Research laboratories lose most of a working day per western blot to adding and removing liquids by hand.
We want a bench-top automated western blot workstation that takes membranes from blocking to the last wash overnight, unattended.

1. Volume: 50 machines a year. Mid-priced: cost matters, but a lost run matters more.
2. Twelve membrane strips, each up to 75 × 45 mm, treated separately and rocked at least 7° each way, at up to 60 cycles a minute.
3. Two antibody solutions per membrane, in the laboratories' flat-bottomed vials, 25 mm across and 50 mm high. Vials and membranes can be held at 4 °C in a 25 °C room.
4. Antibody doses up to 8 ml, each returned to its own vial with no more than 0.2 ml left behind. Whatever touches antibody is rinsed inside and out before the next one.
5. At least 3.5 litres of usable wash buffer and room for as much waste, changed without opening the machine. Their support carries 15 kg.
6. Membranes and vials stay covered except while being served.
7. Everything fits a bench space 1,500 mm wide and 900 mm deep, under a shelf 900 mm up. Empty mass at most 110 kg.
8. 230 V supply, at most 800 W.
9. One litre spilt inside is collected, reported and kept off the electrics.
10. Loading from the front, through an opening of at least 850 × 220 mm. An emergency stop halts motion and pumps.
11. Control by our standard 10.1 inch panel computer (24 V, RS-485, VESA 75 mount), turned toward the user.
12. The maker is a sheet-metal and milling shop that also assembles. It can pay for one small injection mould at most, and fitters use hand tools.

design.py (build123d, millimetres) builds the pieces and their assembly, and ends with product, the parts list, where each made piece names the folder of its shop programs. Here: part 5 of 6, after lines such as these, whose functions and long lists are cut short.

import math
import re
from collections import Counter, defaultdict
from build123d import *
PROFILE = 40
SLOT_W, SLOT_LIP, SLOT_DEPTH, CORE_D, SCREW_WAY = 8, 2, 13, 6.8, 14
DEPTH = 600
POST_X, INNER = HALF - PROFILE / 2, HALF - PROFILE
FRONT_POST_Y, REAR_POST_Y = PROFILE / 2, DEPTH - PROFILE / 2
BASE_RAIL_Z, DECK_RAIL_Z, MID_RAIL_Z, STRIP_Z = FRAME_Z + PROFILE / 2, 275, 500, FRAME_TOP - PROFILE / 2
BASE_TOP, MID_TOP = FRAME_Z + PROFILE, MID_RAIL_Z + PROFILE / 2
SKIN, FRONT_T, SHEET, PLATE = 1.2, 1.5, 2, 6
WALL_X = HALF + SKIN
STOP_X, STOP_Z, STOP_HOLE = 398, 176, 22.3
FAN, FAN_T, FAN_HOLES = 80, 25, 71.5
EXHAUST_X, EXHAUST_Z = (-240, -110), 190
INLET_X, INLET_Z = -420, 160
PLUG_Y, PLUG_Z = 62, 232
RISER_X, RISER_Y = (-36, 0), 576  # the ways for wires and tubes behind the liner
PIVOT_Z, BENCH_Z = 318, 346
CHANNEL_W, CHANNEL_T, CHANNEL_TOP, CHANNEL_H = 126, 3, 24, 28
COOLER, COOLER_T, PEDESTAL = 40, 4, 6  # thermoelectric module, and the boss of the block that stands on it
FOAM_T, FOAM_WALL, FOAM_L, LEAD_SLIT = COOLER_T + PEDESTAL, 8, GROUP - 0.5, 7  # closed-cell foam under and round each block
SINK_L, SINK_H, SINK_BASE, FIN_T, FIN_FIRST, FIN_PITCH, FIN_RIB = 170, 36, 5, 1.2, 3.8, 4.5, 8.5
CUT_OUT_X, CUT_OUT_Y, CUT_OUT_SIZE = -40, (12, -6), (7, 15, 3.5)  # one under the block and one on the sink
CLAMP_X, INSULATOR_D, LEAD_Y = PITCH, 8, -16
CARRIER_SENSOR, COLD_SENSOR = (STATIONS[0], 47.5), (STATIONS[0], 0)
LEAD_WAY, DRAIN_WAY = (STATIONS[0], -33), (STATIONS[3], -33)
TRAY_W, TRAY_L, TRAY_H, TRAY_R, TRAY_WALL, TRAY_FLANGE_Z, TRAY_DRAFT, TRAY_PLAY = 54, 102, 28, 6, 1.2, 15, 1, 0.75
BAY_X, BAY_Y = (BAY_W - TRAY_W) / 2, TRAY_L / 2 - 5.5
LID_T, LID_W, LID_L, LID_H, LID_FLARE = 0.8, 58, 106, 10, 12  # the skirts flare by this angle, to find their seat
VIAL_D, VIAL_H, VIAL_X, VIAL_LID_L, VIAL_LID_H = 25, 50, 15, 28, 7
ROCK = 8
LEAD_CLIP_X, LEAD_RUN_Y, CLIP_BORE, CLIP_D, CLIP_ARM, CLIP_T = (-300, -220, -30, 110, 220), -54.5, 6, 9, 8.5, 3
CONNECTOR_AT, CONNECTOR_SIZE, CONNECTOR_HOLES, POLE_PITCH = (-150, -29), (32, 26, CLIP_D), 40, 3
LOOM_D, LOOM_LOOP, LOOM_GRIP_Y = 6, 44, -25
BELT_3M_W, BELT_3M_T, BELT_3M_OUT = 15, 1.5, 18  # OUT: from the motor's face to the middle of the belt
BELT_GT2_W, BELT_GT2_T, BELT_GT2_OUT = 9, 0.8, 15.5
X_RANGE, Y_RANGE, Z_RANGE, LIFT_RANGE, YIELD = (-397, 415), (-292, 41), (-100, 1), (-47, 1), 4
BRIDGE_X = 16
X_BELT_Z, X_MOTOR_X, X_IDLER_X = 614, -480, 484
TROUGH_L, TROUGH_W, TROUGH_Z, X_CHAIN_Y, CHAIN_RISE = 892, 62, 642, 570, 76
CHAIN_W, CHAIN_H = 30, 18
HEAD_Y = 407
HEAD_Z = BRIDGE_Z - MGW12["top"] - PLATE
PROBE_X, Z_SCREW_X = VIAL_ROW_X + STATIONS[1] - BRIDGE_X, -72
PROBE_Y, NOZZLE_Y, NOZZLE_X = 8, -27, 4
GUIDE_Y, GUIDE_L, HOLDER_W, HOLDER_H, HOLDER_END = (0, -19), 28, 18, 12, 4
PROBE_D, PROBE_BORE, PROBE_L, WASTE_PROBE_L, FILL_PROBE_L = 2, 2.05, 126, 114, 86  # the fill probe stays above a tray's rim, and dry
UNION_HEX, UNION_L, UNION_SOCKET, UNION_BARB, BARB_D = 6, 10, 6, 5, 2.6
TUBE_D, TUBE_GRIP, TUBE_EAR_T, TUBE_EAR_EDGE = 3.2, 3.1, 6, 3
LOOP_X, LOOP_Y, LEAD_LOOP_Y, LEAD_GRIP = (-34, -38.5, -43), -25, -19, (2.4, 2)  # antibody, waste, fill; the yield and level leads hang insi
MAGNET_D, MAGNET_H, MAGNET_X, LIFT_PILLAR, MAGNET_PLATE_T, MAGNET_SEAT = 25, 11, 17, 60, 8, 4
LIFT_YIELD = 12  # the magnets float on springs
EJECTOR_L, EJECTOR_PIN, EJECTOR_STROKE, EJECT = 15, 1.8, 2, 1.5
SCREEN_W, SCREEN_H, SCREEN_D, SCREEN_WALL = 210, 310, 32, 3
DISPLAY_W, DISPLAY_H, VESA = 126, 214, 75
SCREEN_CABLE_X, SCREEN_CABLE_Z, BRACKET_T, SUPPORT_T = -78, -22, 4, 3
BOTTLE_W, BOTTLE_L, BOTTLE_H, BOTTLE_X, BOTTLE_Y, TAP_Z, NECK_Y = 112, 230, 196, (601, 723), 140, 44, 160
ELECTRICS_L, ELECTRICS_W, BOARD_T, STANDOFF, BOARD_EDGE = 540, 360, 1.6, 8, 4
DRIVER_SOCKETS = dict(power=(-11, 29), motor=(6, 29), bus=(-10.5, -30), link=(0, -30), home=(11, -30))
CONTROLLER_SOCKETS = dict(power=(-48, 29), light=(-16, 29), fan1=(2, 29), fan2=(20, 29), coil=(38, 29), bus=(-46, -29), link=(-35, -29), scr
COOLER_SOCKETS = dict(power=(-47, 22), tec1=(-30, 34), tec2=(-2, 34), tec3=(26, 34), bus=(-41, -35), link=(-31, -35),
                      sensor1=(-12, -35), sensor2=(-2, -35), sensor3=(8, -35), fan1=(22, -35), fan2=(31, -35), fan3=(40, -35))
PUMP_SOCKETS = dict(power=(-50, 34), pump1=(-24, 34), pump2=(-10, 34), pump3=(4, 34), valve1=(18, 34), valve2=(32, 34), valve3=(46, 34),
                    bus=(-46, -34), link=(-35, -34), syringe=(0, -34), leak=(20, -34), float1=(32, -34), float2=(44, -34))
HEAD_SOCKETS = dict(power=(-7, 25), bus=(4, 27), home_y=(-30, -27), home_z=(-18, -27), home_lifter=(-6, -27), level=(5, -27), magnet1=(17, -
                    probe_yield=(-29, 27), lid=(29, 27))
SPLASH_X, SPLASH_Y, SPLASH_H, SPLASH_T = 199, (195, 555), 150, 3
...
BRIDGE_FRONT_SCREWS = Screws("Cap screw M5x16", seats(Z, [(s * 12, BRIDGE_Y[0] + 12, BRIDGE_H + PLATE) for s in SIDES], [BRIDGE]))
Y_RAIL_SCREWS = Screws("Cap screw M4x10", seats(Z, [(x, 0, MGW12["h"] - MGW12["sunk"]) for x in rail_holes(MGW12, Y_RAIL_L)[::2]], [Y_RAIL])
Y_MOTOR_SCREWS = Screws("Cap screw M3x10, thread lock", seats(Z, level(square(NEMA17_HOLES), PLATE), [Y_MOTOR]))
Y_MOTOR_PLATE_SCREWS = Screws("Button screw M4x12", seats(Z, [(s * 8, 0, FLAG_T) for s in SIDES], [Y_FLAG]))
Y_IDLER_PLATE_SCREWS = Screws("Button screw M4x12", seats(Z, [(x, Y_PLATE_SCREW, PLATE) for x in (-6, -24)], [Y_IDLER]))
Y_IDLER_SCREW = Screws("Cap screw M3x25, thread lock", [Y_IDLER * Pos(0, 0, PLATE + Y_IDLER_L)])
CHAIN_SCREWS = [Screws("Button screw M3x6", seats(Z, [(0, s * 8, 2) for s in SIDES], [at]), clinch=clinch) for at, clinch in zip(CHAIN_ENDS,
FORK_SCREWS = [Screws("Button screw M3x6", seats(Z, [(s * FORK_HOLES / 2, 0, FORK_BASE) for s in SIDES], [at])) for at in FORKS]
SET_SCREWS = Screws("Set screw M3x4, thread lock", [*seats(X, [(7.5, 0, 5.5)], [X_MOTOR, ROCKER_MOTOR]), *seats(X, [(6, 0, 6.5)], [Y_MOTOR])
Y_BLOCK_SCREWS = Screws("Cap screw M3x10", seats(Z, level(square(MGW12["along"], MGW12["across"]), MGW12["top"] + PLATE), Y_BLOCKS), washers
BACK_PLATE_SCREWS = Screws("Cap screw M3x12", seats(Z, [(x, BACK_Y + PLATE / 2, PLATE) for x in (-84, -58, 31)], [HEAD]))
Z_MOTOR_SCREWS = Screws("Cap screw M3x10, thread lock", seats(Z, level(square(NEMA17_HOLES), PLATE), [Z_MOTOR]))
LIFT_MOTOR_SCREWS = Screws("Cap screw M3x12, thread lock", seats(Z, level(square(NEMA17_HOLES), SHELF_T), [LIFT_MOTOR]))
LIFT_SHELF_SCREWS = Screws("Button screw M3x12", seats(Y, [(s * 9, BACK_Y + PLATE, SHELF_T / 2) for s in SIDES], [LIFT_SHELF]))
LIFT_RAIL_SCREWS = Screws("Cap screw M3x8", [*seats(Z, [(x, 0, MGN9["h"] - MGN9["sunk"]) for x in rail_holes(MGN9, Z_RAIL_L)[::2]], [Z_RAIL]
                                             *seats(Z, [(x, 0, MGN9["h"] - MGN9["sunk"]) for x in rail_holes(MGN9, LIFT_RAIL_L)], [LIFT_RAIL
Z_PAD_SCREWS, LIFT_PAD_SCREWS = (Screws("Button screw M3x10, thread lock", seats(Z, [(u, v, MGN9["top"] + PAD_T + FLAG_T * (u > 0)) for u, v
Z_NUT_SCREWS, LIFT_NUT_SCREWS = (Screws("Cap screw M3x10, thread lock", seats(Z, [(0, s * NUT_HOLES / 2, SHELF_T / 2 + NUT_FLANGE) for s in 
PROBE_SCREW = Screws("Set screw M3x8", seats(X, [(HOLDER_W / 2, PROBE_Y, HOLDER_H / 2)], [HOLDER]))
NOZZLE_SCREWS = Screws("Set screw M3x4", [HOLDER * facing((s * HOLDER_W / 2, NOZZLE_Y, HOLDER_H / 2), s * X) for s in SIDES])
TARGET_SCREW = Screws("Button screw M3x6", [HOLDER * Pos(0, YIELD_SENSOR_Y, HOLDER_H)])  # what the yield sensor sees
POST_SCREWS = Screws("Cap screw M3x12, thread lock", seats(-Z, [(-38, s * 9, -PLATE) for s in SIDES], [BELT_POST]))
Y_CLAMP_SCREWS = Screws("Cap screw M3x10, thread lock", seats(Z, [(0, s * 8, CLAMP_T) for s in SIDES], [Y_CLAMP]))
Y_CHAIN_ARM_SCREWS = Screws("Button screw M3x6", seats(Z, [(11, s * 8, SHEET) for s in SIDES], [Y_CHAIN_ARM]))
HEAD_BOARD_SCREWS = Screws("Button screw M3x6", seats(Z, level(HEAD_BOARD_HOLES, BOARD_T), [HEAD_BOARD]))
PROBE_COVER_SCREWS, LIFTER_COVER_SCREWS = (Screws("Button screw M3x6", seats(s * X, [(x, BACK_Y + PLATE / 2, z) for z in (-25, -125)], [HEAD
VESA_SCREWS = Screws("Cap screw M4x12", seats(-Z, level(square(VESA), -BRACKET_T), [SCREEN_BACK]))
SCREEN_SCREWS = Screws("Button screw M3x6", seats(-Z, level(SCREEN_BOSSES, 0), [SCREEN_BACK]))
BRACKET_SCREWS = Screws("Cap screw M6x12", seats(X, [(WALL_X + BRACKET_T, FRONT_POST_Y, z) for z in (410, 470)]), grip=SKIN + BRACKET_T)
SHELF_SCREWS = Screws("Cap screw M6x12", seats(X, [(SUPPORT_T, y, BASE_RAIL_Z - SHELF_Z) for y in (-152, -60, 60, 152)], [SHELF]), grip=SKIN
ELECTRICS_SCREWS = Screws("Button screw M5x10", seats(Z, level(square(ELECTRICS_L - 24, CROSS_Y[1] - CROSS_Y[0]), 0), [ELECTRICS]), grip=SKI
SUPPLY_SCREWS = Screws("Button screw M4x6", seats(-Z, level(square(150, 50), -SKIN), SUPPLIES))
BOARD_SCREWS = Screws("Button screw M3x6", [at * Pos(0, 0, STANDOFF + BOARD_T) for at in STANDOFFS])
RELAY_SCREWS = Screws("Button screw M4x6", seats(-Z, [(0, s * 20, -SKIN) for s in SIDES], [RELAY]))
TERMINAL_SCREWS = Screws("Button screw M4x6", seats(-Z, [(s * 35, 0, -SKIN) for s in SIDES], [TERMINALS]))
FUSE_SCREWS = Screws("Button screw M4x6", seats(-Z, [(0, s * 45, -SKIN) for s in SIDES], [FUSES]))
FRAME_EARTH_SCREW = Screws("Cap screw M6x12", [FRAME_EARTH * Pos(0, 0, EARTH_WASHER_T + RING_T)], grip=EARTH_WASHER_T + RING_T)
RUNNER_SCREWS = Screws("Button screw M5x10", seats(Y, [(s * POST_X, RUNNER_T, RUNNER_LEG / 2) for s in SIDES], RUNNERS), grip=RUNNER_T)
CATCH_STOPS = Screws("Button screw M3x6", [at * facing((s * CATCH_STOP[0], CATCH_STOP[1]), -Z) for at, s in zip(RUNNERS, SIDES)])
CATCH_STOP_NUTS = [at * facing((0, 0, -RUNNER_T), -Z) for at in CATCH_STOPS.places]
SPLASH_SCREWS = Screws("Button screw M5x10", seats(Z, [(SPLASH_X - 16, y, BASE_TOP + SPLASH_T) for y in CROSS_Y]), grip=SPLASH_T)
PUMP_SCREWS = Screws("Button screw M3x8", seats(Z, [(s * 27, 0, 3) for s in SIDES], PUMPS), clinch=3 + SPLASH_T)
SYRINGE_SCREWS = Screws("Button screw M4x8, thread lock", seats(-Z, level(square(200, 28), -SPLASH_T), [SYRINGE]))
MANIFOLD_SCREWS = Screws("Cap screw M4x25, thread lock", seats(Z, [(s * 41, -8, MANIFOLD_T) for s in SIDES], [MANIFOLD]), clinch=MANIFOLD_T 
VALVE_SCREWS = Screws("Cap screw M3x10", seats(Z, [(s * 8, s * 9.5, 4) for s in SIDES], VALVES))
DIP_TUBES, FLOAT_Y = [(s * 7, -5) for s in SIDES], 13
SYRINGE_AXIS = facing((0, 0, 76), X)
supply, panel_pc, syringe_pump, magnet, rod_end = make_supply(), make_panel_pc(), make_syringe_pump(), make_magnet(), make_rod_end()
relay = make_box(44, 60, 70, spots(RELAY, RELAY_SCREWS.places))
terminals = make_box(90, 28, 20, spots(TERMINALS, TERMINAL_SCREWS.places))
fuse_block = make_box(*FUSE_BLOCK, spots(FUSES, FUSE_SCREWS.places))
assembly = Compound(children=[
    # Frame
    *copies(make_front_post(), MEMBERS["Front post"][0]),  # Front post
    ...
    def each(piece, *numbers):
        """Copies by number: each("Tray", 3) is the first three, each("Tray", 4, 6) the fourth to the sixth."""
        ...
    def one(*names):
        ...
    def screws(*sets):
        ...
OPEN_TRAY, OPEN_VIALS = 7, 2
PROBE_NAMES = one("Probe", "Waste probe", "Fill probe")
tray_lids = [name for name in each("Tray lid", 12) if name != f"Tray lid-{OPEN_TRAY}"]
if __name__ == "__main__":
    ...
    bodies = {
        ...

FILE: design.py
        "lifter": [*one("Lifter slide", "Lifter block", "Lifter nut", "Lift flag-2"), *each("Lifter spring", 2), *screws(LIFT_PAD_SCREWS, LIFT_NUT_SCREWS)],
        "magnets": [*one("Magnet plate", "Proximity sensor-2", "Ejector"), *each("Lifter pillar", 2), *each("Lifter guide screw", 2), *each("Lid magnet", 2)],
        "ejector pin": one("Ejector pin"),
        "x rotor": [*one("Rotor 57-1", "Motor pulley-1"), SET_SCREWS.names[0]],
        "y rotor": [*one("Y rotor", "Y pulley"), SET_SCREWS.names[2]],
        "x idler": one("X idler"), "y idler": one("Y idler"), "z screw": one("Z lead screw"), "lifter screw": one("Lifter lead screw"),

        "rocker": [*one("Rocker channel", "Tray cover", "Rocker lug", "Rocker flag", "Rod end ball-2", "Washer-2"), *each("Tray end cover", 2), *each("Hanger", 2), *each("Pivot pin", 2), *each("Pivot bearing inner", 2),
                   *(name for piece in ("Tray carrier", "Peltier module", "Carrier pad", "Heat sink", "Cooler fan", "Thermistor", "Thermal cut-out", "Lead grommet") for name in each(piece, 3)), *each("Thermal cut-out", 7, 9),
                   *one("Rocker connector"), *each("Cable clip", len(CLIPS)), *each("Insulator", 12), *each("Tray jacket", 6), *each("Tray", 12), *tray_lids,
                   *SINK_SCREWS.names[:6], *FAN_SCREWS.names[:6], *screws(CARRIER_SCREWS, TRAY_COVER_SCREWS, HANGER_SCREWS, LUG_SCREWS, ROCKER_FLAG_SCREWS, LUG_PIN, CLIP_SCREWS, CONNECTOR_SCREWS)],
        "tray lid": [f"Tray lid-{OPEN_TRAY}"], "vial lid": [f"Vial lid-{OPEN_VIALS}"],
        "crank": [*one("Crankshaft", "Crank sleeve", "Crank pulley", "Rod end ball-1", "Washer-1"), *each("Crank bearing inner", 2), *CRANK_PIN.names, SET_SCREWS.names[3]],
        "link": [*one("Link rod"), *each("Rod end", 2), *each("Link nut", 2)],
        "rocker rotor": [*one("Rotor 57-2", "Motor pulley-2"), SET_SCREWS.names[1]],
        "piston": one("Syringe piston"),
        **{f"{name} rotor": [f"Pump rotor-{k + 1}"] for k, name in enumerate(("fill", "waste", "drain"))},
        "stop button": one("Stop button"),
    }

    def joint(name, kind, on, moves, place, axis, **more):
        return {"name": name, "type": kind, "on": on, "moves": moves, "at": list(place.position), "axis": list(axis), **more}

    def over(place, x=PROBE_X, y=PROBE_Y):
        """The values of x and y that bring a point of the head over a place."""
        return {"x": place.position.X - BRIDGE_X - x, "y": place.position.Y - HEAD_Y - y}

    CARRY_R = 2000
    open_tray, open_vials = TRAYS[OPEN_TRAY - 1], VIAL_STATIONS[OPEN_VIALS - 1]
    visits = {"vial lid": (open_vials, open_vials * Pos(-VIAL_X, 0, 0), VIAL_H), "tray lid": (open_tray, open_tray * Pos(BAY_X, BAY_Y, 0), TRAY_H)}

    def carry(name):
        """The centre of a lid's arc, its angle, and the height of the lift."""
        station, target, height = visits[name]
        move = target.position - Vector(PROBE_X, PROBE_Y) - station.position
        angle = round(math.degrees(2 * math.atan(move.length / 2 / CARRY_R)), 2)
        lift = round(MAGNET_PLATE.position.Z - MAGNET_SEAT - MAGNET_H - station.position.Z - height - LID_T, 2)
        return Pos(station.position + move / 2 + Z.cross(move).normalized() * CARRY_R), angle, lift

    def lid_joint(name, on):
        centre, angle, lift = carry(name)
        return joint(name, "turn-slide", on, name, centre, Z, range={"slide": [0, lift], "turn": [0, angle]}, after={f"{name}.slide": lift}, loose=True)

    joints = [
        joint("x", "slide", "frame", "bridge", REAR_CARRIAGE, X, range=X_RANGE),
        joint("y", "slide", "bridge", "head", Y_BLOCKS[1], Y, range=Y_RANGE),
        joint("z", "slide", "head", "probe slide", LIFT_BLOCKS[0], Z, range=Z_RANGE),
        joint("probe yield", "slide", "probe slide", "probes", HOLDER, Z, range=[0, YIELD]),
        joint("lid lifter", "slide", "head", "lifter", LIFT_BLOCKS[1], Z, range=LIFT_RANGE, after={"y": Y_RANGE[0] / 2}),  # its whole stroke is free between the rows
        joint("magnet yield", "slide", "lifter", "magnets", LIFT_SLIDE, Z, range=[0, LIFT_YIELD]),
        joint("lid ejector", "slide", "magnets", "ejector pin", EJECTOR, Z, range=[0, EJECTOR_STROKE], holds_by=one("Ejector pin", "Ejector")),
        joint("x motor", "hinge", "frame", "x rotor", X_MOTOR, -Y),
        joint("x idler", "hinge", "frame", "x idler", X_IDLER * Pos(0, 0, BELT_3M_OUT), -Y),
        joint("y motor", "hinge", "bridge", "y rotor", Y_MOTOR, X),
        joint("y idler", "hinge", "bridge", "y idler", Y_IDLER * Pos(0, 0, BELT_GT2_OUT), X),
        joint("z motor", "hinge", "head", "z screw", Z_MOTOR, Z),
        joint("lifter motor", "hinge", "head", "lifter screw", LIFT_MOTOR, Z),
        joint("rocker crank", "hinge", "frame", "crank", CRANK, X),
        joint("rocker motor", "hinge", "frame", "rocker rotor", ROCKER_MOTOR, X),
        joint("crank pin", "hinge", "crank", "link", ROD_ENDS[0], X),
        joint("tray rocker", "hinge", "frame", "rocker", ROCKER, X, range=[-ROCK - 0.4, ROCK]),
        lid_joint("tray lid", "rocker"), lid_joint("vial lid", "frame"),
        joint("piston", "slide", "frame", "piston", SYRINGE * SYRINGE_AXIS, -Y, range=[0, SYRINGE_STROKE]),
        *(joint(f"{name} pump", "hinge", "frame", f"{name} rotor", at, X) for name, at in zip(("fill", "waste", "drain"), PUMPS)),
        joint("stop button", "slide", "frame", "stop button", STOP, Y, range=[0, 4], holds_by=one("Stop button", "Stop switch")),
    ]

    # ------------------------------------------------------------ order of assembly

    def put(names, way=Z, travel=60):
        return [{"put": one(*names) if isinstance(names, (list, tuple)) else [names if names[0] == "@" else one(names)[0]], "from": [round(v, 6) for v in way], "travel": travel}]

    def group(name, *steps):
        return [{"group": name, "steps": sum(steps, [])}]

    def drive(*sets):
        return [step for s in sets for step in s.steps()]

    def out_of(place):
        return Plane(place).z_dir

    def one_by_one(piece, places, travel=20, first=1, way=1):
        return [step for k, at in enumerate(places) for step in put(f"{piece}-{first + k}", out_of(at) * way, travel)]

    def member(name, way=Z, travel=60):
        """A frame member; its slot nuts slide in from one end before it goes in."""
        piece, number = name.rsplit("-", 1)
        places, length = MEMBERS[piece]
        if not NUTS_IN[name]:
            return put(name, way, travel)
        return group(name + " with nuts", put(name), put(NUTS_IN[name], out_of(places[int(number) - 1]), length)) + put(f"@{name} with nuts", way, travel)

    def ladder(first):
        """Two side rails and two cross rails."""
        return (member(f"Lower side rail-{first}") + member(f"Cross rail-{first}", X) + member(f"Cross rail-{first + 1}", X) + member(f"Lower side rail-{first + 1}", X)
                + CROSS_SCREWS.steps(slice(2 * first - 2, 2 * first + 2)))

    def cooler(k, block_name):
        pair, row = slice(2 * k - 2, 2 * k), (k - 1) % 3 + 1
        pad, layers = (f"Carrier pad-{row}", each("Tray jacket", 2 * row - 1, 2 * row)) if k < 4 else (f"Block pad-{row}", [*each("Jacket", 3 * row - 2, 3 * row), f"Vial collar-{row}"])
        return group(f"cooler {k}", put(block_name), put([f"Thermal cut-out-{k}", f"Peltier module-{k}", f"Thermistor-{k}"], -Z), put(pad, -Z), put(each("Insulator", 4 * k - 3, 4 * k), -Z),
                     group(f"sink {k}", put(f"Heat sink-{k}"), put(f"Thermal cut-out-{k + 6}")), put(f"@sink {k}", -Z), SINK_SCREWS.steps(pair),
                     put(f"Cooler fan-{k}", -Z), FAN_SCREWS.steps(pair), *(put(layer) for layer in layers)) + put(f"@cooler {k}", Z, 80)

    def motor(name, stator, rotor, pulley, place, set_screw):
        return group(name, put([stator, rotor]), put(pulley, out_of(place), 30), SET_SCREWS.steps(slice(set_screw, set_screw + 1))) + put("@" + name, -out_of(place), 40)

    def wound(belt):
        return [{"put": one(belt), "in_place": "wound"}]

    def fork_on(k):
        return put(f"Home sensor-{k + 1}", out_of(FORKS[k]), 20) + drive(FORK_SCREWS[k])

    def end_stop(name, k, way, travel=30):
        return put(f"{name} buffer-{k}", way, 20) + put(f"{name} screw-{k}", way, travel)

    def with_nuts(name, k):
        """A sheet piece with the clinch nuts of a chain's end."""
        return group(name + " with nuts", put(name), put(CHAIN_SCREWS[k].nuts, -Z, 5))

    def chain_end(k):
        return put(f"Chain end-{k + 1}", Z, 30) + drive(CHAIN_SCREWS[k])

    def pivot(k, side):
        return put([f"Pivot bearing inner-{k}", f"Pivot bearing outer-{k}"], side * X, 20) + put(f"Pivot block-{k}", side * X, 20)

    def hanger(k, side):
        return group(f"hanger {k}", put(f"Hanger-{k}"), put(f"Pivot pin-{k}", side * X, 20)) + put(f"@hanger {k}", -Z, 40)

    EARTHED = ["Electrics plate", "Electrics plate", "Deck", *WELDED_EARTHS]

    def earth(sheet):
        """A sheet and its studs; on each a toothed washer, the wire's ring and a nut."""
        steps, pressed = put(sheet), len(PRESSED_EARTHS)
        for k in (k for k, name in enumerate(EARTHED, 1) if name == sheet):
            way = out_of(EARTHS[k - 1])
            steps += put(f"Earth stud-{k}", -way, 15) if k <= pressed else put(f"Earth weld stud-{k - pressed}", way, 15)
            steps += put(f"Toothed washer-{k}", way, 15) + put(f"Earth ring terminal-{k}", way, 15) + put(f"Nut M4-{len(EXHAUST_NUTS) + k}", way, 15)
        return steps

    def wall(k, name, side, *fittings):
        return group(name, earth(name), put(HOOD_NUTS[2 * k - 2:2 * k], -side * X, 10), put(f"Window-{k}", -side * X, 10), put(f"Window frame-{k}", -side * X, 10),
                     WINDOW_SCREWS.steps(slice(4 * k - 4, 4 * k)), *fittings) + put("@" + name, side * X)

    order = sum([
        ladder(1), *(member(f"{post}-{k}", way) for post, way in (("Front post", -Y), ("Rear post", Y)) for k in (1, 2)), drive(BASE_JOINTS),
        group("base", earth("Base pan")), put("@base", -Z), drive(PAN_SCREWS),
        *(group(f"foot {k}", put([f"Foot pad-{k}", f"Foot stud-{k}"]), put(f"Foot nut-{k}", Z, 30)) + put(f"@foot {k}", -Z, 20) for k in range(1, 5)),
        group("electrics", earth("Electrics plate"), put(each("Standoff", len(STANDOFFS)), -Z, 15),
              put([*each("Power supply", 2), "Stop relay", "Mains terminal block", "Fuse block"]), drive(SUPPLY_SCREWS, RELAY_SCREWS, TERMINAL_SCREWS, FUSE_SCREWS),
              put([*each("Stepper driver board", 5), "Controller board", *each("Temperature board", 2), "Pump board"]), drive(BOARD_SCREWS)),
        put("@electrics", Z, 450), drive(ELECTRICS_SCREWS),
        put("Frame toothed washer"), put("Frame ring terminal"), drive(FRAME_EARTH_SCREW),
        put("Drip pan", Z, 450), put("Leak sensor"),
        group("manifold", put("Manifold"), one_by_one("Barb", MANIFOLD_PORTS), put("Blanking plug", Y, 20), put(each("Solenoid valve", 3), X), drive(VALVE_SCREWS)),
        group("fluidics", put("Splash wall"), put(PUMP_SCREWS.nuts + MANIFOLD_SCREWS.nuts, -X, 5), put([*each("Splash grommet", 2), "Hose grommet"], X, 10), *(put([f"Peristaltic pump-{k}", f"Pump rotor-{k}"], X, 70) for k in (1, 2, 3)), drive(PUMP_SCREWS),
              put(["Syringe pump", "Syringe piston"], X), drive(SYRINGE_SCREWS), put("@manifold", X), drive(MANIFOLD_SCREWS)),
        put("@fluidics", Z, 450), drive(SPLASH_SCREWS),
        group("deck frame", ladder(3)), put("@deck frame", Z, 350), drive(DECK_JOINTS),
        *(group(f"runner {k + 1}", put(f"Tray runner-{k + 1}"), CATCH_STOPS.steps(slice(k, k + 1)), put(f"Nut M3-{k + 3}", -Z, 10)) + put(f"@runner {k + 1}", -X, RUNNER_L + 30) for k in (0, 1)), drive(RUNNER_SCREWS),
        group("catch tray", put("Catch tray"), put("Drain spigot", Z, 25), put("Spigot nut", -Z, 20)), put("@catch tray", -X, CATCH_W + 20),
        group("vial row", put("Cooler bench"), put(each("Lead grommet", 4, len(LEAD_WAYS)), Z, 10), *(cooler(k + 3, f"Cold block-{k}") for k in (1, 2, 3)), drive(COLD_BLOCK_SCREWS)),
        group("vial cover", put("Vial cover"), group("well", put("Rinse well"), put(["Barb-5", "Overflow barb"], X, 20)), [{"put": ["@well"], "path": [[0, 36, 0], [0, 0, -120]]}], drive(WELL_SCREWS)),
        group("rocker", put("Rocker channel"), put(each("Lead grommet", 3), Z, 10), put([*each("Cable clip", len(CLIPS)), "Rocker connector"], -Z, 30), drive(CLIP_SCREWS, CONNECTOR_SCREWS),
              hanger(1, -1), hanger(2, 1), put("Rocker lug", -Z), drive(HANGER_SCREWS, LUG_SCREWS), put("Rocker flag", X, 10), drive(ROCKER_FLAG_SCREWS),
              group("link", put("Link rod"), put("Link nut-1", -Z, 30), put("Link nut-2", Z, 30), put(["Rod end-1", "Rod end ball-1"], -Z, 20), put(["Rod end-2", "Rod end ball-2"], Z, 20)),
              put("Washer-2", X, 20), put("@link", X, 20), drive(LUG_PIN), pivot(1, -1), pivot(2, 1),
              *(cooler(k, f"Tray carrier-{k}") for k in (1, 2, 3)), drive(CARRIER_SCREWS),
              put(["Tray cover", *each("Tray end cover", 2)], Z, 70), drive(TRAY_COVER_SCREWS)),
        # Each bearing is pressed on by its inner ring, and its outer ring slides into the seat
        group("crank", put("Crankshaft"), put(["Crank bearing inner-2", "Crank bearing outer-2"], -X), put("Crank sleeve", -X)),
        group("rocker drive", put("Crank bracket"), put("@crank", X), put(["Crank bearing inner-1", "Crank bearing outer-1"], -X, 40),
              put("Crank pulley", -X, 40), SET_SCREWS.steps(slice(3, 4)),
              motor("rocker motor", "Stepper 57-2", "Rotor 57-2", "Motor pulley-2", ROCKER_MOTOR, 1), drive(ROCKER_MOTOR_SCREWS), put(each("Flange lock nut", 4), -X, 15), wound("Rocker belt")),
        group("deck", earth("Deck"), put(BENCH_NUTS, -Z, 5), put([f"Lead grommet-{len(LEAD_WAYS) + 1}", *each("Deck grommet", len(DECK_WAYS)), *each("Riser grommet", 2), "Loom grip", "Link collar"], Z, 15),
              put(each("Bench spacer", 4)), put("@vial row", Z, 80), drive(BENCH_SCREWS), put("@vial cover", Z, 130), drive(VIAL_COVER_SCREWS),
              fork_on(4), put("@rocker drive", -Z), drive(CRANK_BRACKET_SCREWS), put("Washer-1", X, 20), put("@rocker", Z, 90), drive(PIVOT_SCREWS, CRANK_PIN),
              put("Rocker guard-1", -Y, 80), put("Rocker guard-2", Y, 80), drive(GUARD_SCREWS)),
        put("@deck", Z, 500), drive(DECK_SCREWS),
        put(each("Vial", 24), Z, 80), put(each("Vial lid", 12), Z, 10),
        put("Liner", Z, 250), drive(LINER_SCREWS),
        member("Upper side rail-1"), member("Upper side rail-2"), drive(MID_JOINTS), put(each("Corner bracket", 4), -Z, 40), drive(CORNER_SCREWS),
        group("x beam", put("X beam"), one_by_one("Beam plug", BEAM_PLUGS), put("X rail-1"), drive(REAR_RAIL_SCREWS), put(each("X block", 2), X, 600), end_stop("X stop", 1, Z, 70),
              put(["X motor plate", "X idler plate"], Y), drive(X_PLATE_SCREWS), fork_on(0),
              motor("x motor", "Stepper 57-1", "Rotor 57-1", "Motor pulley-1", X_MOTOR, 0), drive(X_MOTOR_SCREWS), put(["X idler", "X idler sleeve"], -Y), drive(X_IDLER_SCREW),
              with_nuts("Chain trough", 0), put("@Chain trough with nuts", Y), drive(TROUGH_SCREWS), chain_end(0), put("Beam cover", -Y), drive(BEAM_COVER_SCREWS)),
        put("@x beam", Z, 80), drive(X_BEAM_SCREWS), end_stop("X stop", 2, Z, 70),  # its sleeve overhangs the way to a beam screw
        member("Front strip-1"), drive(STRIP_SCREWS), put("Light bar", Y, 20), drive(LIGHT_SCREWS),
        put("X rail-2"), drive(FRONT_RAIL_SCREWS), put(each("X block", 3, 4), X, 600),
        group("rear carriage", put("Rear carriage"), put("Y buffer", -Y, 20)), put("@rear carriage"), put("X flag"), drive(X_FLAG_SCREWS), X_BLOCK_SCREWS.steps(slice(6)),
        wound("X belt"), [{"put": one("X belt clamp"), "path": [[0, 0, 8], [0, -60, 0]]}], drive(X_CLAMP_SCREWS),
        group("lifts", put("Back plate"), put(["Z rail", "Lifter rail"], -Y), drive(LIFT_RAIL_SCREWS), put("Z block", -Z, 180), put("Lifter block", -Z, 140), *(end_stop("End stop", k, -Y) for k in (1, 2)), fork_on(2), fork_on(3),
              put(["Probe slide", "Lifter slide"], -Y), put("Proximity sensor-1", -Z, 25), put(each("Lift flag", 2), -Y), drive(Z_PAD_SCREWS, LIFT_PAD_SCREWS), put(["Z nut", "Lifter nut"], Z, 30), drive(Z_NUT_SCREWS, LIFT_NUT_SCREWS),
              *(group(f"probe {k}", put(name), put(f"Probe union-{k}", Z, 20)) for k, name in enumerate(PROBE_NAMES, 1)),
              group("probes", put("Probe holder"), *(put(f"@probe {k}", Z, PROBE_L + 20) for k in (1, 2, 3)), drive(PROBE_SCREW, NOZZLE_SCREWS, TARGET_SCREW), put(each("Probe spring", 2))), put("@probes", -Z, 40), put(each("Guide screw", 2), -Z, 40),
              group("magnets", put("Magnet plate"), put(each("Lid magnet", 2), -Z), put(["Ejector", "Ejector pin"], Z, 25), put(each("Lifter pillar", 2)), put("Proximity sensor-2", -Z, 25), put(each("Lifter spring", 2), Z, 70)),
              put("@magnets", -Z), put(each("Lifter guide screw", 2), Z, 30),
              group("lifter motor", put("Lifter motor shelf"), put(["Lifter motor", "Lifter lead screw"], Z, 100), drive(LIFT_MOTOR_SCREWS), put(each("Board spacer", 2), -Y, 20)),
              put("@lifter motor", Z, 100), drive(LIFT_SHELF_SCREWS), put("Head board", -Y), drive(HEAD_BOARD_SCREWS)),
        # The Y blocks are on their rail, and so in line, when the head plate is screwed to them
        group("bridge", put("Bridge"), put("Y rail", -Z), drive(Y_RAIL_SCREWS), chain_end(2), put("Y block-2", -Y, 420), put("Y block-1", -Y, 420), end_stop("Y stop", 1, -Z),
              group("head plate", put("Head plate"), put("Head grommet", Z, 10), put("Line union", Z, 20), put("Belt post"), drive(POST_SCREWS), fork_on(1)), put("@head plate", -Z, 90), drive(Y_BLOCK_SCREWS),
              put(["Z motor", "Z lead screw"], Z, 160), drive(Z_MOTOR_SCREWS),
              put("@lifts", -Z, 160), drive(BACK_PLATE_SCREWS), put("Probe cover", -X), put("Lifter cover", -Y, 100), drive(PROBE_COVER_SCREWS, LIFTER_COVER_SCREWS),
              put(["Y motor plate", "Y idler plate"], -X, 8), put("Y flag", -X, 8), drive(Y_MOTOR_PLATE_SCREWS, Y_IDLER_PLATE_SCREWS),
              motor("y motor", "Y motor", "Y rotor", "Y pulley", Y_MOTOR, 2), drive(Y_MOTOR_SCREWS), put(["Y idler", "Y idler sleeve"], -X), drive(Y_IDLER_SCREW),
              wound("Y belt"), [{"put": one("Y belt clamp"), "path": [[0, 0, 2], [-30, 0, 0]]}], drive(Y_CLAMP_SCREWS),
              with_nuts("Y chain arm", 3), put("@Y chain arm with nuts", X), drive(Y_CHAIN_ARM_SCREWS), chain_end(3),
              put("Front carriage"), drive(BRIDGE_FRONT_SCREWS)),
        put("@bridge", Z, 260), X_BLOCK_SCREWS.steps(slice(6, None)), with_nuts("X chain arm", 1), put("@X chain arm with nuts"), drive(BRIDGE_REAR_SCREWS), chain_end(1),
        wall(1, "Left wall", -1),
        wall(2, "Right wall", 1, put(["Screen plug", *each("Bulkhead union", 3), *each("Float plug", 2)], X, 30), put(["Screen plug nut", *each("Bulkhead nut", 5), *HATCH_SCREWS.nuts], -X, 30)), drive(WALL_SCREWS),
        put("Service hatch", X), drive(HATCH_SCREWS),
        group("front", earth("Front panel"), put(["Stop switch", "Stop button"], -Y), put("Stop switch nut", Y)), put("@front", -Y, 70), drive(FRONT_SCREWS),
        group("rear", earth("Rear panel"), put(HOOD_REAR_SCREWS.nuts, -Y, 10), put(each("Exhaust fan", 2), -Y), drive(EXHAUST_SCREWS), put(each("Nut M4", len(EXHAUST_NUTS)), -Y, 10),
              put("Mains inlet", Y), drive(INLET_SCREWS), put(each("Nut M3", 2), -Y, 10)), put("@rear", Y), drive(REAR_SCREWS),
        group("hood", put("Hood"), put(each("Hood rib", 2), -Z), put("Hood end-1", -X), put("Hood end-2", X)), put("@hood", Z, 150), one_by_one("Hood screw", HOOD_PINS), drive(HOOD_REAR_SCREWS),
        group("shelf", put("Shelf"), put("Shelf support", -Z)), put("@shelf", X), drive(SHELF_SCREWS),
        group("screen", put("Screen housing"), put("Screen cable grip", out_of(SCREEN_GRIP), 15), put(each("Insert", 4), -out_of(SCREEN), 10), put("Touchscreen", -out_of(SCREEN)), put("Screen back", -out_of(SCREEN)), drive(SCREEN_SCREWS),
              put("Screen bracket", -out_of(SCREEN)), drive(VESA_SCREWS)), put("@screen", X), drive(BRACKET_SCREWS),
        put("Bottle tray", Z, 40),
        *(group(f"bottle {k}", put(f"Bottle-{k}"), put(f"Outlet cap-{k}", -Y, 20), put(cap, Z, 220)) + put(f"@bottle {k}", Z, 100) for k, cap in enumerate(("Bottle cap", "Waste cap"), 1)),
        put(each("Tray", 12), Z, 30), put(each("Tray lid", 12), Z, 15),
    ], [])


    # Mains     230 V, 3.6 A: fused inlet, terminal block, both supplies. The inlet's earth has a stud of its own on the electrics plate;
    #           a second stud there feeds the block's earth, to which the frame, the deck and the five panels round the mains are wired.
    # Logic     24 V, 3 A, supply 1 through the fuse block: controller (3 A fuse: touchscreen, light, exhaust fans, coil of the stop relay) and head
    #           board (2 A fuse: forks of Y, Z and lifter, yield and lid sensors, lid magnets, liquid sensing), so that a lid stays held in a stop.
    # Drives    24 V, 9 A at the peak, supply 1 through the stop relay, whose coil is wired through the stop button, then a 3 A fuse each:
    #           five driver boards (X and rocker 2.5 A at the peak, each with its fork; Y 1.5 A; Z and lifter 1.2 A),
    #           and the pump board (three pumps, three valves, syringe pump, two floats, leak sensor).
    # Coolers   24 V, 13.3 A, supply 2 through a 7.5 A fuse each: two temperature boards, each with three modules behind LC filters, fans and
    #           thermistors; the cut-outs on sink and block lie in the module's red lead. The fans draw air down from the chamber; it leaves by floor and rear.
    #           The rocker's eighteen leads end in its connector, and cross to the deck as one loom of fine-stranded cores for continuous flexing.
    # Bus       RS-485, from the controller, which biases it, through the drivers, temperature boards and pump board to the head board.
    # Plugs     JST XH and VH for supplies and loads, two-pole EH for magnets and cooler fans, three-pole EH for forks and inductive switches,
    #           three-pole PH for the bus, two-pole PH for contacts, thermistors and the probe: on each board, like sockets have 24 V on the same pin, or on none.
    # Liquids   bottle 1, fill pump, fill probe; bottle 1, syringe, antibody probe; waste probe, waste pump; rinse well, drain pump.
    #           The tubes are soft polyether polyurethane 3.2 x 2, good for a radius of 10, on barbs of 2.6. The dosing line alone is FEP 3.2 x 2.4, in
    #           compression fittings and nowhere bent under a radius of 25; it ends on the head plate, and a soft tail, changed on its own, rolls with Z.
    #           Line and tail hold 12 ml of buffer: a dose is drawn behind an air gap and never reaches the valve, and is flushed outward into the
    #           rinse well after each. The waste of syringe and pumps goes through a valve each into the manifold, and on to bottle 2.
    #           The well's overflow and the catch tray each have a hose that falls all the way, and ends over the leak sensor in the drip pan.
    WIRE, MOTOR_WIRE, TUBE, FEP_BEND = (4, "grey rubber"), (3.4, "black rubber"), (TUBE_D, "white plastic"), 26
    EARTH_WIRE, LEAD_D, LEAD_COLOURS = (2.5, "#9db82e rubber"), 1.1, ("red", "black", "blue")
    cables = []

    def is_corner(stop):
        return not isinstance(stop, (str, int, float))

    def lay(kind, *way, bend=3.3):
        """A cable through these corners, each rounded to so many diameters. A body's name says what carries the corners after it, and a number gives their radius."""
        body, radius, corners, through = "frame", bend * kind[0], [], []
        for stop in way:
            if is_corner(stop):
                corners.append((body, Vector(stop), radius))
            elif isinstance(stop, str):
                body = stop
            else:
                radius = stop
        legs = [b[1] - a[1] for a, b in zip(corners, corners[1:])]
        reach = [0, *(corner[2] * math.tan(math.radians(a.get_angle(b)) / 2) for a, b, corner in zip(legs, legs[1:], corners[1:])), 0]
        for k, leg in enumerate(legs):
            for end, sign in ((0, 1), (1, -1)):
                body, corner, _ = corners[k + end]
                point = corner + leg * (sign * reach[k + end] / max(leg.length, reach[k] + reach[k + 1] + 0.2))
                through.append([body, [round(v, 2) for v in point], [round(v, 4) for v in leg.normalized()]])
        cables.append({"d": kind[0], "finish": kind[1], "through": through})

    def on(place, *points):
        return [(place * Pos(*p)).position for p in points]

    def into(board, sockets, name, height):
        """The corners of a cable that comes down into a socket from this height."""
        top = on(board, (*sockets[name], BOARD_T + 2))[0]
        return [Vector(top.X, top.Y, height), top]

    def drop(point, height):
        return [Vector(point.X, point.Y, height), point]

    def beside(way, turn, out):
        """The way of a line that runs along this one, so far out from it."""
        corners = [Vector(stop) for stop in way if is_corner(stop)]
        legs = [(b - a).normalized() for a, b in zip(corners, corners[1:])]
        side, shifted = legs[0].cross(Vector(1, 2, 3)).normalized().rotate(Axis((0, 0, 0), legs[0]), turn) * out, []
        for corner, a, b in zip(corners, [legs[0], *legs], [*legs, legs[-1]]):
            shifted.append(corner + side - a * (side.dot(b) / (1 + a.dot(b))))
            side -= (a + b) * (side.dot(b) / (1 + a.dot(b)))
        shifted = iter(shifted)
        return [next(shifted) if is_corner(stop) else stop for stop in way]

    def strand(k, way):
        """One of the eight lines of a bundle: a core, six round it, and one in a groove between two of those."""
        return beside(way, *((60 * k, 3.7 * (k > 0)) if k < 7 else (150, 6.4)))

    def leads(count, *way, starts=((), (), ())):
        """The two or three wires of a small part, side by side; each may come from a start of its own."""
        for k in range(count):
            lay((LEAD_D, f"{LEAD_COLOURS[k]} rubber"), *starts[k], *beside(way, 360 * k / count, LEAD_D / 2 / math.sin(math.pi / count)), bend=6)

    # Mains and 24 V
    LOW, MIDDLE, UPPER, HIGH = 145, 165, 180, 190  # the heights at which wires cross the electrics, under the catch tray
    DRY_Y = 52  # wires to the right wall and the stop button keep ahead of the coolers' openings
    block_top, relay_top = on(TERMINALS, (0, 0, 20))[0], on(RELAY, (0, 0, 70))[0]
    lay((6, "black rubber"), *on(INLET, (5, 0, -45)), *drop(block_top - X * 25, INLET_Z))
    earth_ways = [on(INLET, (-8, 12, -45), (-8, 12, -70)),
                  *([*drop(block_top + Vector(-38 + 3 * (k % 2), 3.5 * k - 12, 0), LOW + 3 * k)[::-1], *more]
                    for k, more in enumerate(([], [(EARTH_X - 15, 500, LOW + 3), (EARTH_X - 15, 585, LOW + 3), (EARTH_X, 585, 262)], [], [], [(-400, DRY_Y, LOW + 9), (490, DRY_Y, LOW + 9)], [], [], [(-400, 490, LOW + 21), (100, 490, LOW + 21)])))]
    for at, way in zip([*EARTHS, FRAME_EARTH], earth_ways):
        lay(EARTH_WIRE, *way, *on(at, (45, 0, 25), (32, 0, 2.75), (16, 0, 2.75)))
    for k, at in enumerate(SUPPLIES):
        lay((5, "black rubber"), *drop(block_top + X * 25 * k, LOW + 10)[::-1], *drop(on(at, (-100, 35, 20))[0], LOW + 10))
    logic, drives, cooling = (on(at, (-100, y, 20))[0] for at, y in ((SUPPLIES[0], -35), (SUPPLIES[0], -15), (SUPPLIES[1], -15)))

    def fuse(way, side=1):
        """A terminal of the fuse block: the feeds on its left, the fused ways on its right."""
        return on(FUSES, (side * 14, 10 * way - 45, FUSE_BLOCK[2]))[0]

    FEED = (6, "black rubber")  # 2 x 2.5 mm2, for the whole current of a supply
    lay(FEED, *drop(logic, HIGH - 12)[::-1], *drop(fuse(0, -1), HIGH - 12))
    lay(FEED, *drop(drives, HIGH + 8)[::-1], *drop(relay_top + Vector(-12, 22, 0), HIGH + 8))
    lay(FEED, *drop(relay_top + Vector(12, 22, 0), HIGH + 4)[::-1], *drop(fuse(4, -1), HIGH + 4))
    lay(FEED, *drop(cooling, LOW + 12)[::-1], *drop(fuse(8, -1), LOW + 12))
    branches = [(CONTROLLER, CONTROLLER_SOCKETS), *((at, DRIVER_SOCKETS) for at in DRIVERS), (PUMP_BOARD, PUMP_SOCKETS), *((at, COOLER_SOCKETS) for at in COOLER_BOARDS)]
    for k, (at, sockets) in enumerate(branches, 1):
        lay(WIRE, *drop(fuse(k), MIDDLE + 18)[::-1], *into(at, sockets, "power", MIDDLE + 18))

    # Stop circuit, bus, screen, light and exhaust fans
    for k, far_end in enumerate((into(CONTROLLER, CONTROLLER_SOCKETS, "coil", UPPER + 5), into(CONTROLLER, CONTROLLER_SOCKETS, "stop", MIDDLE), drop(relay_top - Y * 22, HIGH))):
        lay(MOTOR_WIRE, *on(STOP, (6 * k - 6, 0, -42), (6 * k - 6, 0, -FRONT_T - DRY_Y - 4 * k)), (60, DRY_Y + 4 * k, STOP_Z), *far_end)
    nodes = [(CONTROLLER, CONTROLLER_SOCKETS), *((at, DRIVER_SOCKETS) for at in DRIVERS[::-1]), *((at, COOLER_SOCKETS) for at in COOLER_BOARDS), (PUMP_BOARD, PUMP_SOCKETS)]
    for a, b in zip(nodes, nodes[1:]):
        lay(MOTOR_WIRE, *into(*a, "link", LOW - 10)[::-1], *into(*b, "bus", LOW - 10))
    lay((6, "black rubber"), *on(SCREEN, *level([(SCREEN_CABLE_X + 8, -DISPLAY_H / 2 - 13), (SCREEN_CABLE_X, -SCREEN_H / 2 + 22), (SCREEN_CABLE_X, -SCREEN_H / 2 - 40)], SCREEN_CABLE_Z)),
        (580, -60, 204), (618, -15, 184), (628, 35, 186), (592, PLUG_Y, PLUG_Z), *on(SCREEN_PLUG, (0, 0, 38)), bend=16)
    lay(WIRE, *on(SCREEN_PLUG, (0, 0, -14), (0, 0, -50)), (440, DRY_Y, HIGH + 10), (60, DRY_Y, UPPER + 5), *into(CONTROLLER, CONTROLLER_SOCKETS, "screen", HIGH))
    in_slot = SLOT_DEPTH / 2 - INNER - SLOT_DEPTH
    lay(MOTOR_WIRE, *on(LIGHT, (-430, 5, 5), (-465, 5, 8)), (-487, PROFILE + 6, STRIP_Z - 6), (-487, PROFILE + 6, STRIP_Z - 25), (-484, FRONT_POST_Y, STRIP_Z - 25), (in_slot, FRONT_POST_Y, STRIP_Z - 32), (in_slot, FRONT_POST_Y, 240), (-465, FRONT_POST_Y, UPPER + 5),
        *into(CONTROLLER, CONTROLLER_SOCKETS, "light", UPPER + 5))
    for k, at in enumerate(EXHAUSTS):
        leads(2, *on(at, (0, 39, -FAN_T), (0, 39, -FAN_T - 30)), *into(CONTROLLER, CONTROLLER_SOCKETS, f"fan{k + 1}", EXHAUST_Z - 39))

    # Coolers. Their wires pass round the catch tray's runners, and rise a little from there, so that no drip follows them
    OVER_TRAY, AHEAD, BEHIND = 266, PROFILE - 12, DEPTH - PROFILE + 3
    run_z, loom_x = -CHANNEL_T - CLIP_D / 2, LOOM_GRIP.position.X
    break_out = on(COOLER_BOARDS[0], (0, -85, 0))[0] + Z * 85
    lay((LOOM_D, "grey rubber"), "rocker", *on(CONNECTOR, (0, -CONNECTOR_SIZE[1] / 2, CLIP_D / 2)), *on(LOOM_CLIP, (0, -8, CLIP_D / 2)), "frame",
        *on(ROCKER, (CONNECTOR_AT[0], 47, 9)), *on(LOOM_GRIP, (0, 47 - LOOM_GRIP_Y, 24), (0, 0, 24)),
        (loom_x, LOOM_GRIP.position.Y, OVER_TRAY), (loom_x, AHEAD, OVER_TRAY), (loom_x, AHEAD, UPPER + 5), (loom_x, 120, HIGH + 4), break_out - Y * 70 + Z * 4, break_out, bend=3.5)
    for k, at in enumerate(COOLERS):
        body, board, n = "rocker" if k < 3 else "frame", COOLER_BOARDS[k // 3], k % 3 + 1
        beside_x, red, black = CUT_OUT_X + CUT_OUT_SIZE[0] / 2 + 1, LEAD_Y + LEAD_D, LEAD_Y - LEAD_D
        sink_end, block_end = ((CUT_OUT_X, y, z) for y, z in ((CUT_OUT_Y[1] - CUT_OUT_SIZE[1] / 2, 2), (CUT_OUT_Y[0] - CUT_OUT_SIZE[1] / 2, FOAM_T - 2)))
        lay((LEAD_D, "red rubber"), body, *on(at, (-COOLER / 2, red, 2), (beside_x, red, 2), sink_end))
        lay((LEAD_D, "red rubber"), body, *on(at, (CUT_OUT_X, sink_end[1] + CUT_OUT_SIZE[1], 2), (CUT_OUT_X, sink_end[1] + CUT_OUT_SIZE[1] + 1.5, 4.5), block_end))
        origins = {"tec": ([body, *on(at, (CUT_OUT_X - 2, *block_end[1:]), (CUT_OUT_X - 2, red, FOAM_T - 2))], [body, *on(at, (-COOLER / 2, black, 2))])}
        sensor, fan_z = CARRIER_SENSOR if k < 3 else COLD_SENSOR, -SINK_H - FAN_T
        starts = {"tec": on(at, (LEAD_WAY[0] + LEAD_Y - LEAD_WAY[1], LEAD_Y, 6), (*LEAD_WAY, 6), (*LEAD_WAY, -12)), "sensor": on(at, (*sensor, 0), (*sensor, -9)),
                  "fan": on(at, (20, -FAN / 2, -SINK_H - 3), (20, -FAN / 2 - 7, -SINK_H - 3)) if k < 3 else on(at, (0, 1 - FAN / 2, fan_z), (0, 1 - FAN / 2, fan_z - 6))}
        for j, (name, start) in enumerate(starts.items()):
            end, pair = start[-1], 3 * (n - 1) + j
            over_socket, socket = into(board, COOLER_SOCKETS, f"{name}{n}", UPPER + 5 + 3 * j)
            if k < 3:
                lane = on(at, (0, LEAD_RUN_Y, run_z))[0] + (Y * 1.7).rotate(Axis.X, 72 * (pair % 5)) * (pair != 8)
                pole = on(CONNECTOR, ((pair - 4) * POLE_PITCH, CONNECTOR_SIZE[1] / 2, CLIP_D / 2))[0]
                past_sink = on(at, (sensor[0] + 8, sensor[1] - 18, -9)) if name == "sensor" else []
                leads(2, body, *start, *past_sink, *((x, lane.Y, lane.Z) for x in ((past_sink or start)[-1].X, pole.X)), pole, starts=origins.get(name, ((), ())))
                leads(2, *(break_out + (X * 1.7).rotate(Axis.Y, 40 * pair) + Y * out for out in (-3, 10)), over_socket, socket)
            else:
                edge, above = BEHIND + pair, OVER_TRAY - 5 + 3 * j
                over_wall = end.X > CATCH_X + CATCH_W / 2
                leads(2, *start, (end.X, end.Y, above), (end.X, edge, above), (over_socket.X, edge, above) if over_wall else (end.X, edge, over_socket.Z - 6), (over_socket.X, edge, over_socket.Z - 6),
                      over_socket, socket, starts=origins.get(name, ((), ())))

    # Motors and forks on the frame
    lay(WIRE, *on(ROCKER_MOTOR, (28.5, 0, -45), (50, 0, -45)), (150, 100, HIGH + 5), (60, 100, HIGH + 5), *into(DRIVERS[4], DRIVER_SOCKETS, "motor", HIGH + 5))
    from_fork = on(FORKS[4], (-4, 3.25, 5), (-4, ROCKER_FORK_WAY[1], 5), (*ROCKER_FORK_WAY, 5), (*ROCKER_FORK_WAY, -34))
    leads(3, *from_fork, *((from_fork[-1].X, AHEAD, z) for z in (from_fork[-1].Z, HIGH - 6)), *into(DRIVERS[4], DRIVER_SOCKETS, "home", HIGH))
    wire_riser, tube_riser = (Vector(x, RISER_Y, 0) for x in RISER_X)
    lay(WIRE, *on(X_MOTOR, (0, -28.5, -RISER_Y + X_MOTOR.position.Y), (0, -70, -RISER_Y + X_MOTOR.position.Y)), *(wire_riser + Vector(-7.5, 0, z) for z in (X_BELT_Z - 70, UPPER + 4)), *into(DRIVERS[0], DRIVER_SOCKETS, "motor", UPPER + 4))
    leads(3, *on(FORKS[0], (-4.5, -3.25, 7), (-4.5, -22, 7)), (X_MOTOR_X + 32, RISER_Y - 8, 570), *(wire_riser + Vector(0, -8, z) for z in (570, UPPER + 8)), *into(DRIVERS[0], DRIVER_SOCKETS, "home", UPPER + 8))

    # Pumps, valves and floats; their wires pass the two ways in the splash wall
    front_way, rear_way = (on(at, (0, 0, 23), (0, 0, -27)) for at in SPLASH_WAYS)
    for k, at in enumerate(PUMPS):
        leads(2, *on(at, (0, 0, -62), (0, 0, -90)), *into(PUMP_BOARD, PUMP_SOCKETS, f"pump{k + 1}", PUMP_Z))
    for k, at in enumerate(VALVES):
        leads(2, *on(at, (0, 0, 40), (0, 0, 55 + 3 * k)), (WET_X + 75, *tuple(rear_way[0] + Y * (3 * k - 3))[1:]), rear_way[1] + Y * (3 * k - 3), *into(PUMP_BOARD, PUMP_SOCKETS, f"valve{k + 1}", LOW + 5))
    lay(WIRE, *on(SYRINGE, (-115, 7, 40), (-145, 7, 40)), front_way[1], *into(PUMP_BOARD, PUMP_SOCKETS, "syringe", LOW + 5))
    for k, (at, plug) in enumerate(zip(BOTTLES, FLOAT_PLUGS)):
        shift, out = Z * LEAD_D * (2 * k - 1), at.position.X - WALL_X + 10
        leads(2, *on(at, *level([(0, NECK_Y + FLOAT_Y)], BOTTLE_H + 24), (0, NECK_Y + FLOAT_Y, BOTTLE_H + 34), (0, BOTTLE_L + 20, BOTTLE_H + 20)), *on(plug, (-40, 0, out), (0, 0, out), (0, 0, 30)))
        leads(2, *on(plug, (0, 0, -10), (0, 0, -40)), *(p + shift + Z * 5 + X * 70 * (p.X > SPLASH_X) for p in rear_way), *into(PUMP_BOARD, PUMP_SOCKETS, f"float{k + 1}", LOW + 10))
    leads(2, *on(LEAK_SENSOR, *((0, LEAK_STRIP[1] / 2 - 5, z) for z in (LEAK_STRIP[2], 40))), *(p - Z * 5 + X * 70 * (p.X > SPLASH_X) for p in rear_way), *into(PUMP_BOARD, PUMP_SOCKETS, "leak", LOW))
    for k, (at, (x, y)) in enumerate(zip((BOTTLES[0], *BOTTLES), (*DIP_TUBES, DIP_TUBES[0]))):
        out = at.position.X + x - WALL_X + 10
        lay(TUBE, *on(at, (x, NECK_Y + y, BOTTLE_H + 30), (x, NECK_Y + y, BOTTLE_H + 52), (x, BOTTLE_L + 30, BOTTLE_H + 36)), *on(BULKHEADS[k], (-40, 0, out), (0, 0, out), (0, 0, 33)))

    def pump_port(k, side):
        return on(PUMPS[k], (side * 11, 28, 13), (side * 11, 39, 13), (side * 11, 39, 50))

    def valve_port(k):
        tip = on(MANIFOLD_PORTS[k + 1], (0, 0, 11))[0]
        return [tip + Vector(85, 0, -12), tip - Z * 12, tip]

    lay(TUBE, *on(BULKHEADS[0], (0, 0, -22), (0, 0, -60)), *pump_port(0, -1)[::-1])
    lay(TUBE, *on(MANIFOLD_PORTS[0], (0, 0, 11), (0, 0, 24)), (WET_X + 60, MANIFOLD_Y - MANIFOLD_L / 2 - 24, MANIFOLD_Z + 3), *on(BULKHEADS[2], (0, 0, -60), (0, 0, -22)))
    lay(TUBE, *on(BULKHEADS[1], (0, 0, -22), (0, 0, -60)), *on(SYRINGE, (145, 0, 110), (145, 0, 76), (119, 0, 76)))
    lay(TUBE, *on(SYRINGE, (97, 0, 98), (97, 0, 122), (74, 31, 122), (74, 31, MANIFOLD_T / 2)), *valve_port(0)[1:])
    for k in (1, 2):
        lay(TUBE, *pump_port(k, 1), (WET_X + 90 + 5 * k, 440, 215), *valve_port(k))
    overflow_way, drain_way = (at.position for at in LEAD_WAYS[-2:])
    lay(TUBE, *on(WELL_DRAIN, (0, 0, 4)), (drain_way.X - 30, WELL_DRAIN.position.Y, WELL_DRAIN.position.Z + 2), *drop(drain_way - Z * 95, WELL_DRAIN.position.Z + 4), *pump_port(2, -1)[::-1])
    strip_x = LEAK_SENSOR.position.X
    lay((6, "clear"), *on(WELL_OVERFLOW, (0, 0, 4)), (overflow_way.X, WELL_OVERFLOW.position.Y, WELL_OVERFLOW.position.Z - 3), *drop(overflow_way - Z * 78, BENCH_Z + 14),
        (WET_X, 430, 256), (strip_x, 430, 246), (strip_x, 430, BASE_TOP + DRIP_H))
    lay((8, "clear"), *on(CATCH_SPIGOT, (0, 0, -7), (0, 0, -52)), *on(HOSE_WAY, (0, 1, -30), (0, -1, 30)), (strip_x, HOSE_WAY.position.Y, BASE_TOP + DRIP_H + 2))

    x_fixed, x_moving, y_fixed, y_moving = ((at * Pos(0, 0, CHAIN_H / 2)).position for at in CHAIN_ENDS)
    x_turn, y_turn = x_fixed + X * (sum(map(abs, X_RANGE)) / 4 + 42), y_fixed - Y * 72

    def chain(fixed, turn, moving, body):
        """The corners of half an octagon, for the bend of a chain."""
        out, rise = (turn - fixed).normalized() * 0.29 * CHAIN_RISE, Z * 0.29 * CHAIN_RISE
        return [turn - out, turn + rise, turn + Z * CHAIN_RISE - rise, turn + Z * CHAIN_RISE - out, body]

    for s in SIDES:
        lay((10, "black plastic"), *(p if isinstance(p, str) else p + Y * s * 10 for p in (x_fixed + X * 13, *chain(x_fixed, x_turn, x_moving, "bridge"), x_moving + X * 13)))
        lay((10, "black plastic"), "bridge", *(p if isinstance(p, str) else p + X * s * 10 for p in (y_fixed - Y * 13, *chain(y_fixed, y_turn, y_moving, "head"), y_moving - Y * 13)))
    to_bridge = [(-20, X_CHAIN_Y + 3, 590), (-20, X_CHAIN_Y + 1, x_fixed.Z + 1.5), x_fixed + X * 20 + Z * 1.5, *chain(x_fixed, x_turn, x_moving, "bridge"), x_moving + Vector(-48, 0, 1.5), (-26, 505, x_moving.Z)]
    to_head = [(BRIDGE_X - 26, 460, x_moving.Z - 12), (BRIDGE_X - 26, 425, 702), (BRIDGE_X - 20, 392, 674), y_fixed + Vector(0, 60, 1.5), y_fixed + Z * 1.5, *chain(y_fixed, y_turn, y_moving, "head"),
               y_moving + Vector(0, 47, 1.5), *on(HEAD, (HEAD_WAY[0] + 9, 41, 94))]
    into_head = on(HEAD, (HEAD_WAY[0] + 2, HEAD_WAY[1], 46), (*HEAD_WAY, 18), (*HEAD_WAY, 0))

    def through_chains(kind, k, start, riser, end, as_far_as=(*to_head, *into_head)):
        """All are bent as widely as the dosing line needs."""
        up = strand(k, [riser + Z * (UPPER + 4), riser + Z * 540, *to_bridge, *as_far_as])
        lay(kind, *start, FEP_BEND, up[0] - Z * 2 * k, *up[1:], 3.3 * kind[0], *end)

    def head_socket(name, reach):
        """The corners of a cable that goes into a socket at the head board's upper or lower edge."""
        x, y = HEAD_SOCKETS[name]
        return on(HEAD_BOARD, (x, y + math.copysign(reach, y), BOARD_T + 2), (x, y, BOARD_T + 2))

    through_chains(MOTOR_WIRE, 1, into(DRIVERS[1], DRIVER_SOCKETS, "motor", UPPER)[::-1], wire_riser, on(Y_MOTOR, (0, 55, -38), (0, 21, -38)), [])
    through_chains(MOTOR_WIRE, 2, into(DRIVERS[2], DRIVER_SOCKETS, "motor", UPPER)[::-1], wire_riser,
                   on(HEAD, (HEAD_WAY[0], 8, -14), (HEAD_WAY[0], -28, -14), (*MOTOR_WAY, -14), (*MOTOR_WAY, 20), (-50, -46, 34), (-66, -40, 34), (-66, -21, 34)))
    through_chains(MOTOR_WIRE, 3, into(DRIVERS[3], DRIVER_SOCKETS, "motor", UPPER)[::-1], wire_riser, on(HEAD, (HEAD_WAY[0] + 3, HEAD_WAY[1], -24), (21, HEAD_WAY[1], -24)))
    through_chains(MOTOR_WIRE, 0, drop(fuse(0), UPPER)[::-1], wire_riser, [*on(HEAD, (HEAD_WAY[0], HEAD_WAY[1] - 4, -20), (HEAD_WAY[0], -37, -20)), *head_socket("power", 26)])
    through_chains(MOTOR_WIRE, 7, into(PUMP_BOARD, PUMP_SOCKETS, "link", UPPER)[::-1], wire_riser, [*on(HEAD, (HEAD_WAY[0] + 4, HEAD_WAY[1] - 4, -16), (HEAD_WAY[0] + 4, -37, -26)), *head_socket("bus", 19)])
    ear_z = HOLDER.position.Z - HEAD_Z + GUIDE_L - YIELD - TUBE_EAR_T

    def rolling_loop(x, fixed_y, moving_y, body):
        """Down from the shelf's ear, and up again to what moves with Z. It sinks by half of the stroke, and keeps its radius."""
        radius = (moving_y - fixed_y) / 2
        return [radius, *on(HEAD, *((x, y, ear_z + Z_RANGE[0] / 2 - radius - 2) for y in (fixed_y, moving_y))), body]

    def to_probe(k):
        """A tube's way from the head's right side, round the lifter's motor, through its loop and over onto its probe's barb."""
        x, run, (spot_x, spot_y), arch = LOOP_X[k], -28 + 4.5 * k, PROBE_SPOTS[k], -10 + 0.5 * k
        return [*on(HEAD, (25.5, LOOP_Y, run), (x, LOOP_Y, run)), *rolling_loop(x, LOOP_Y, PROBE_Y, "probes"), 11, *on(HEAD, (x, PROBE_Y, arch), (PROBE_X + spot_x, spot_y, arch)), *on(UNIONS[k], (0, 0, UNION_L))]

    def to_riser(k):
        return [(WET_X + 140 + 4 * k, 500, 215), (WET_X + 140, RISER_Y, 215 - 4 * k)]

    through_chains(TUBE, 4, [FEP_BEND, *on(SYRINGE, (97, 20, 76), (97, 50, 76), (97, 50, 140)), to_riser(0)[1]], tube_riser, [FEP_BEND, *on(LINE_UNION, (0, 0, 40), (0, 0, 4))], to_head)
    lay(TUBE, "head", *on(LINE_UNION, (0, 0, -PLATE - PLATE / 2), (0, 0, -PLATE - 28)), *to_probe(0))
    for k, start in ((1, pump_port(1, -1)), (2, pump_port(0, 1))):
        through_chains(TUBE, 4 + k, [*start, *to_riser(k)], tube_riser, [*on(HEAD, (HEAD_WAY[0] - 2, HEAD_WAY[1], -28 + 4.5 * k)), *to_probe(k)])
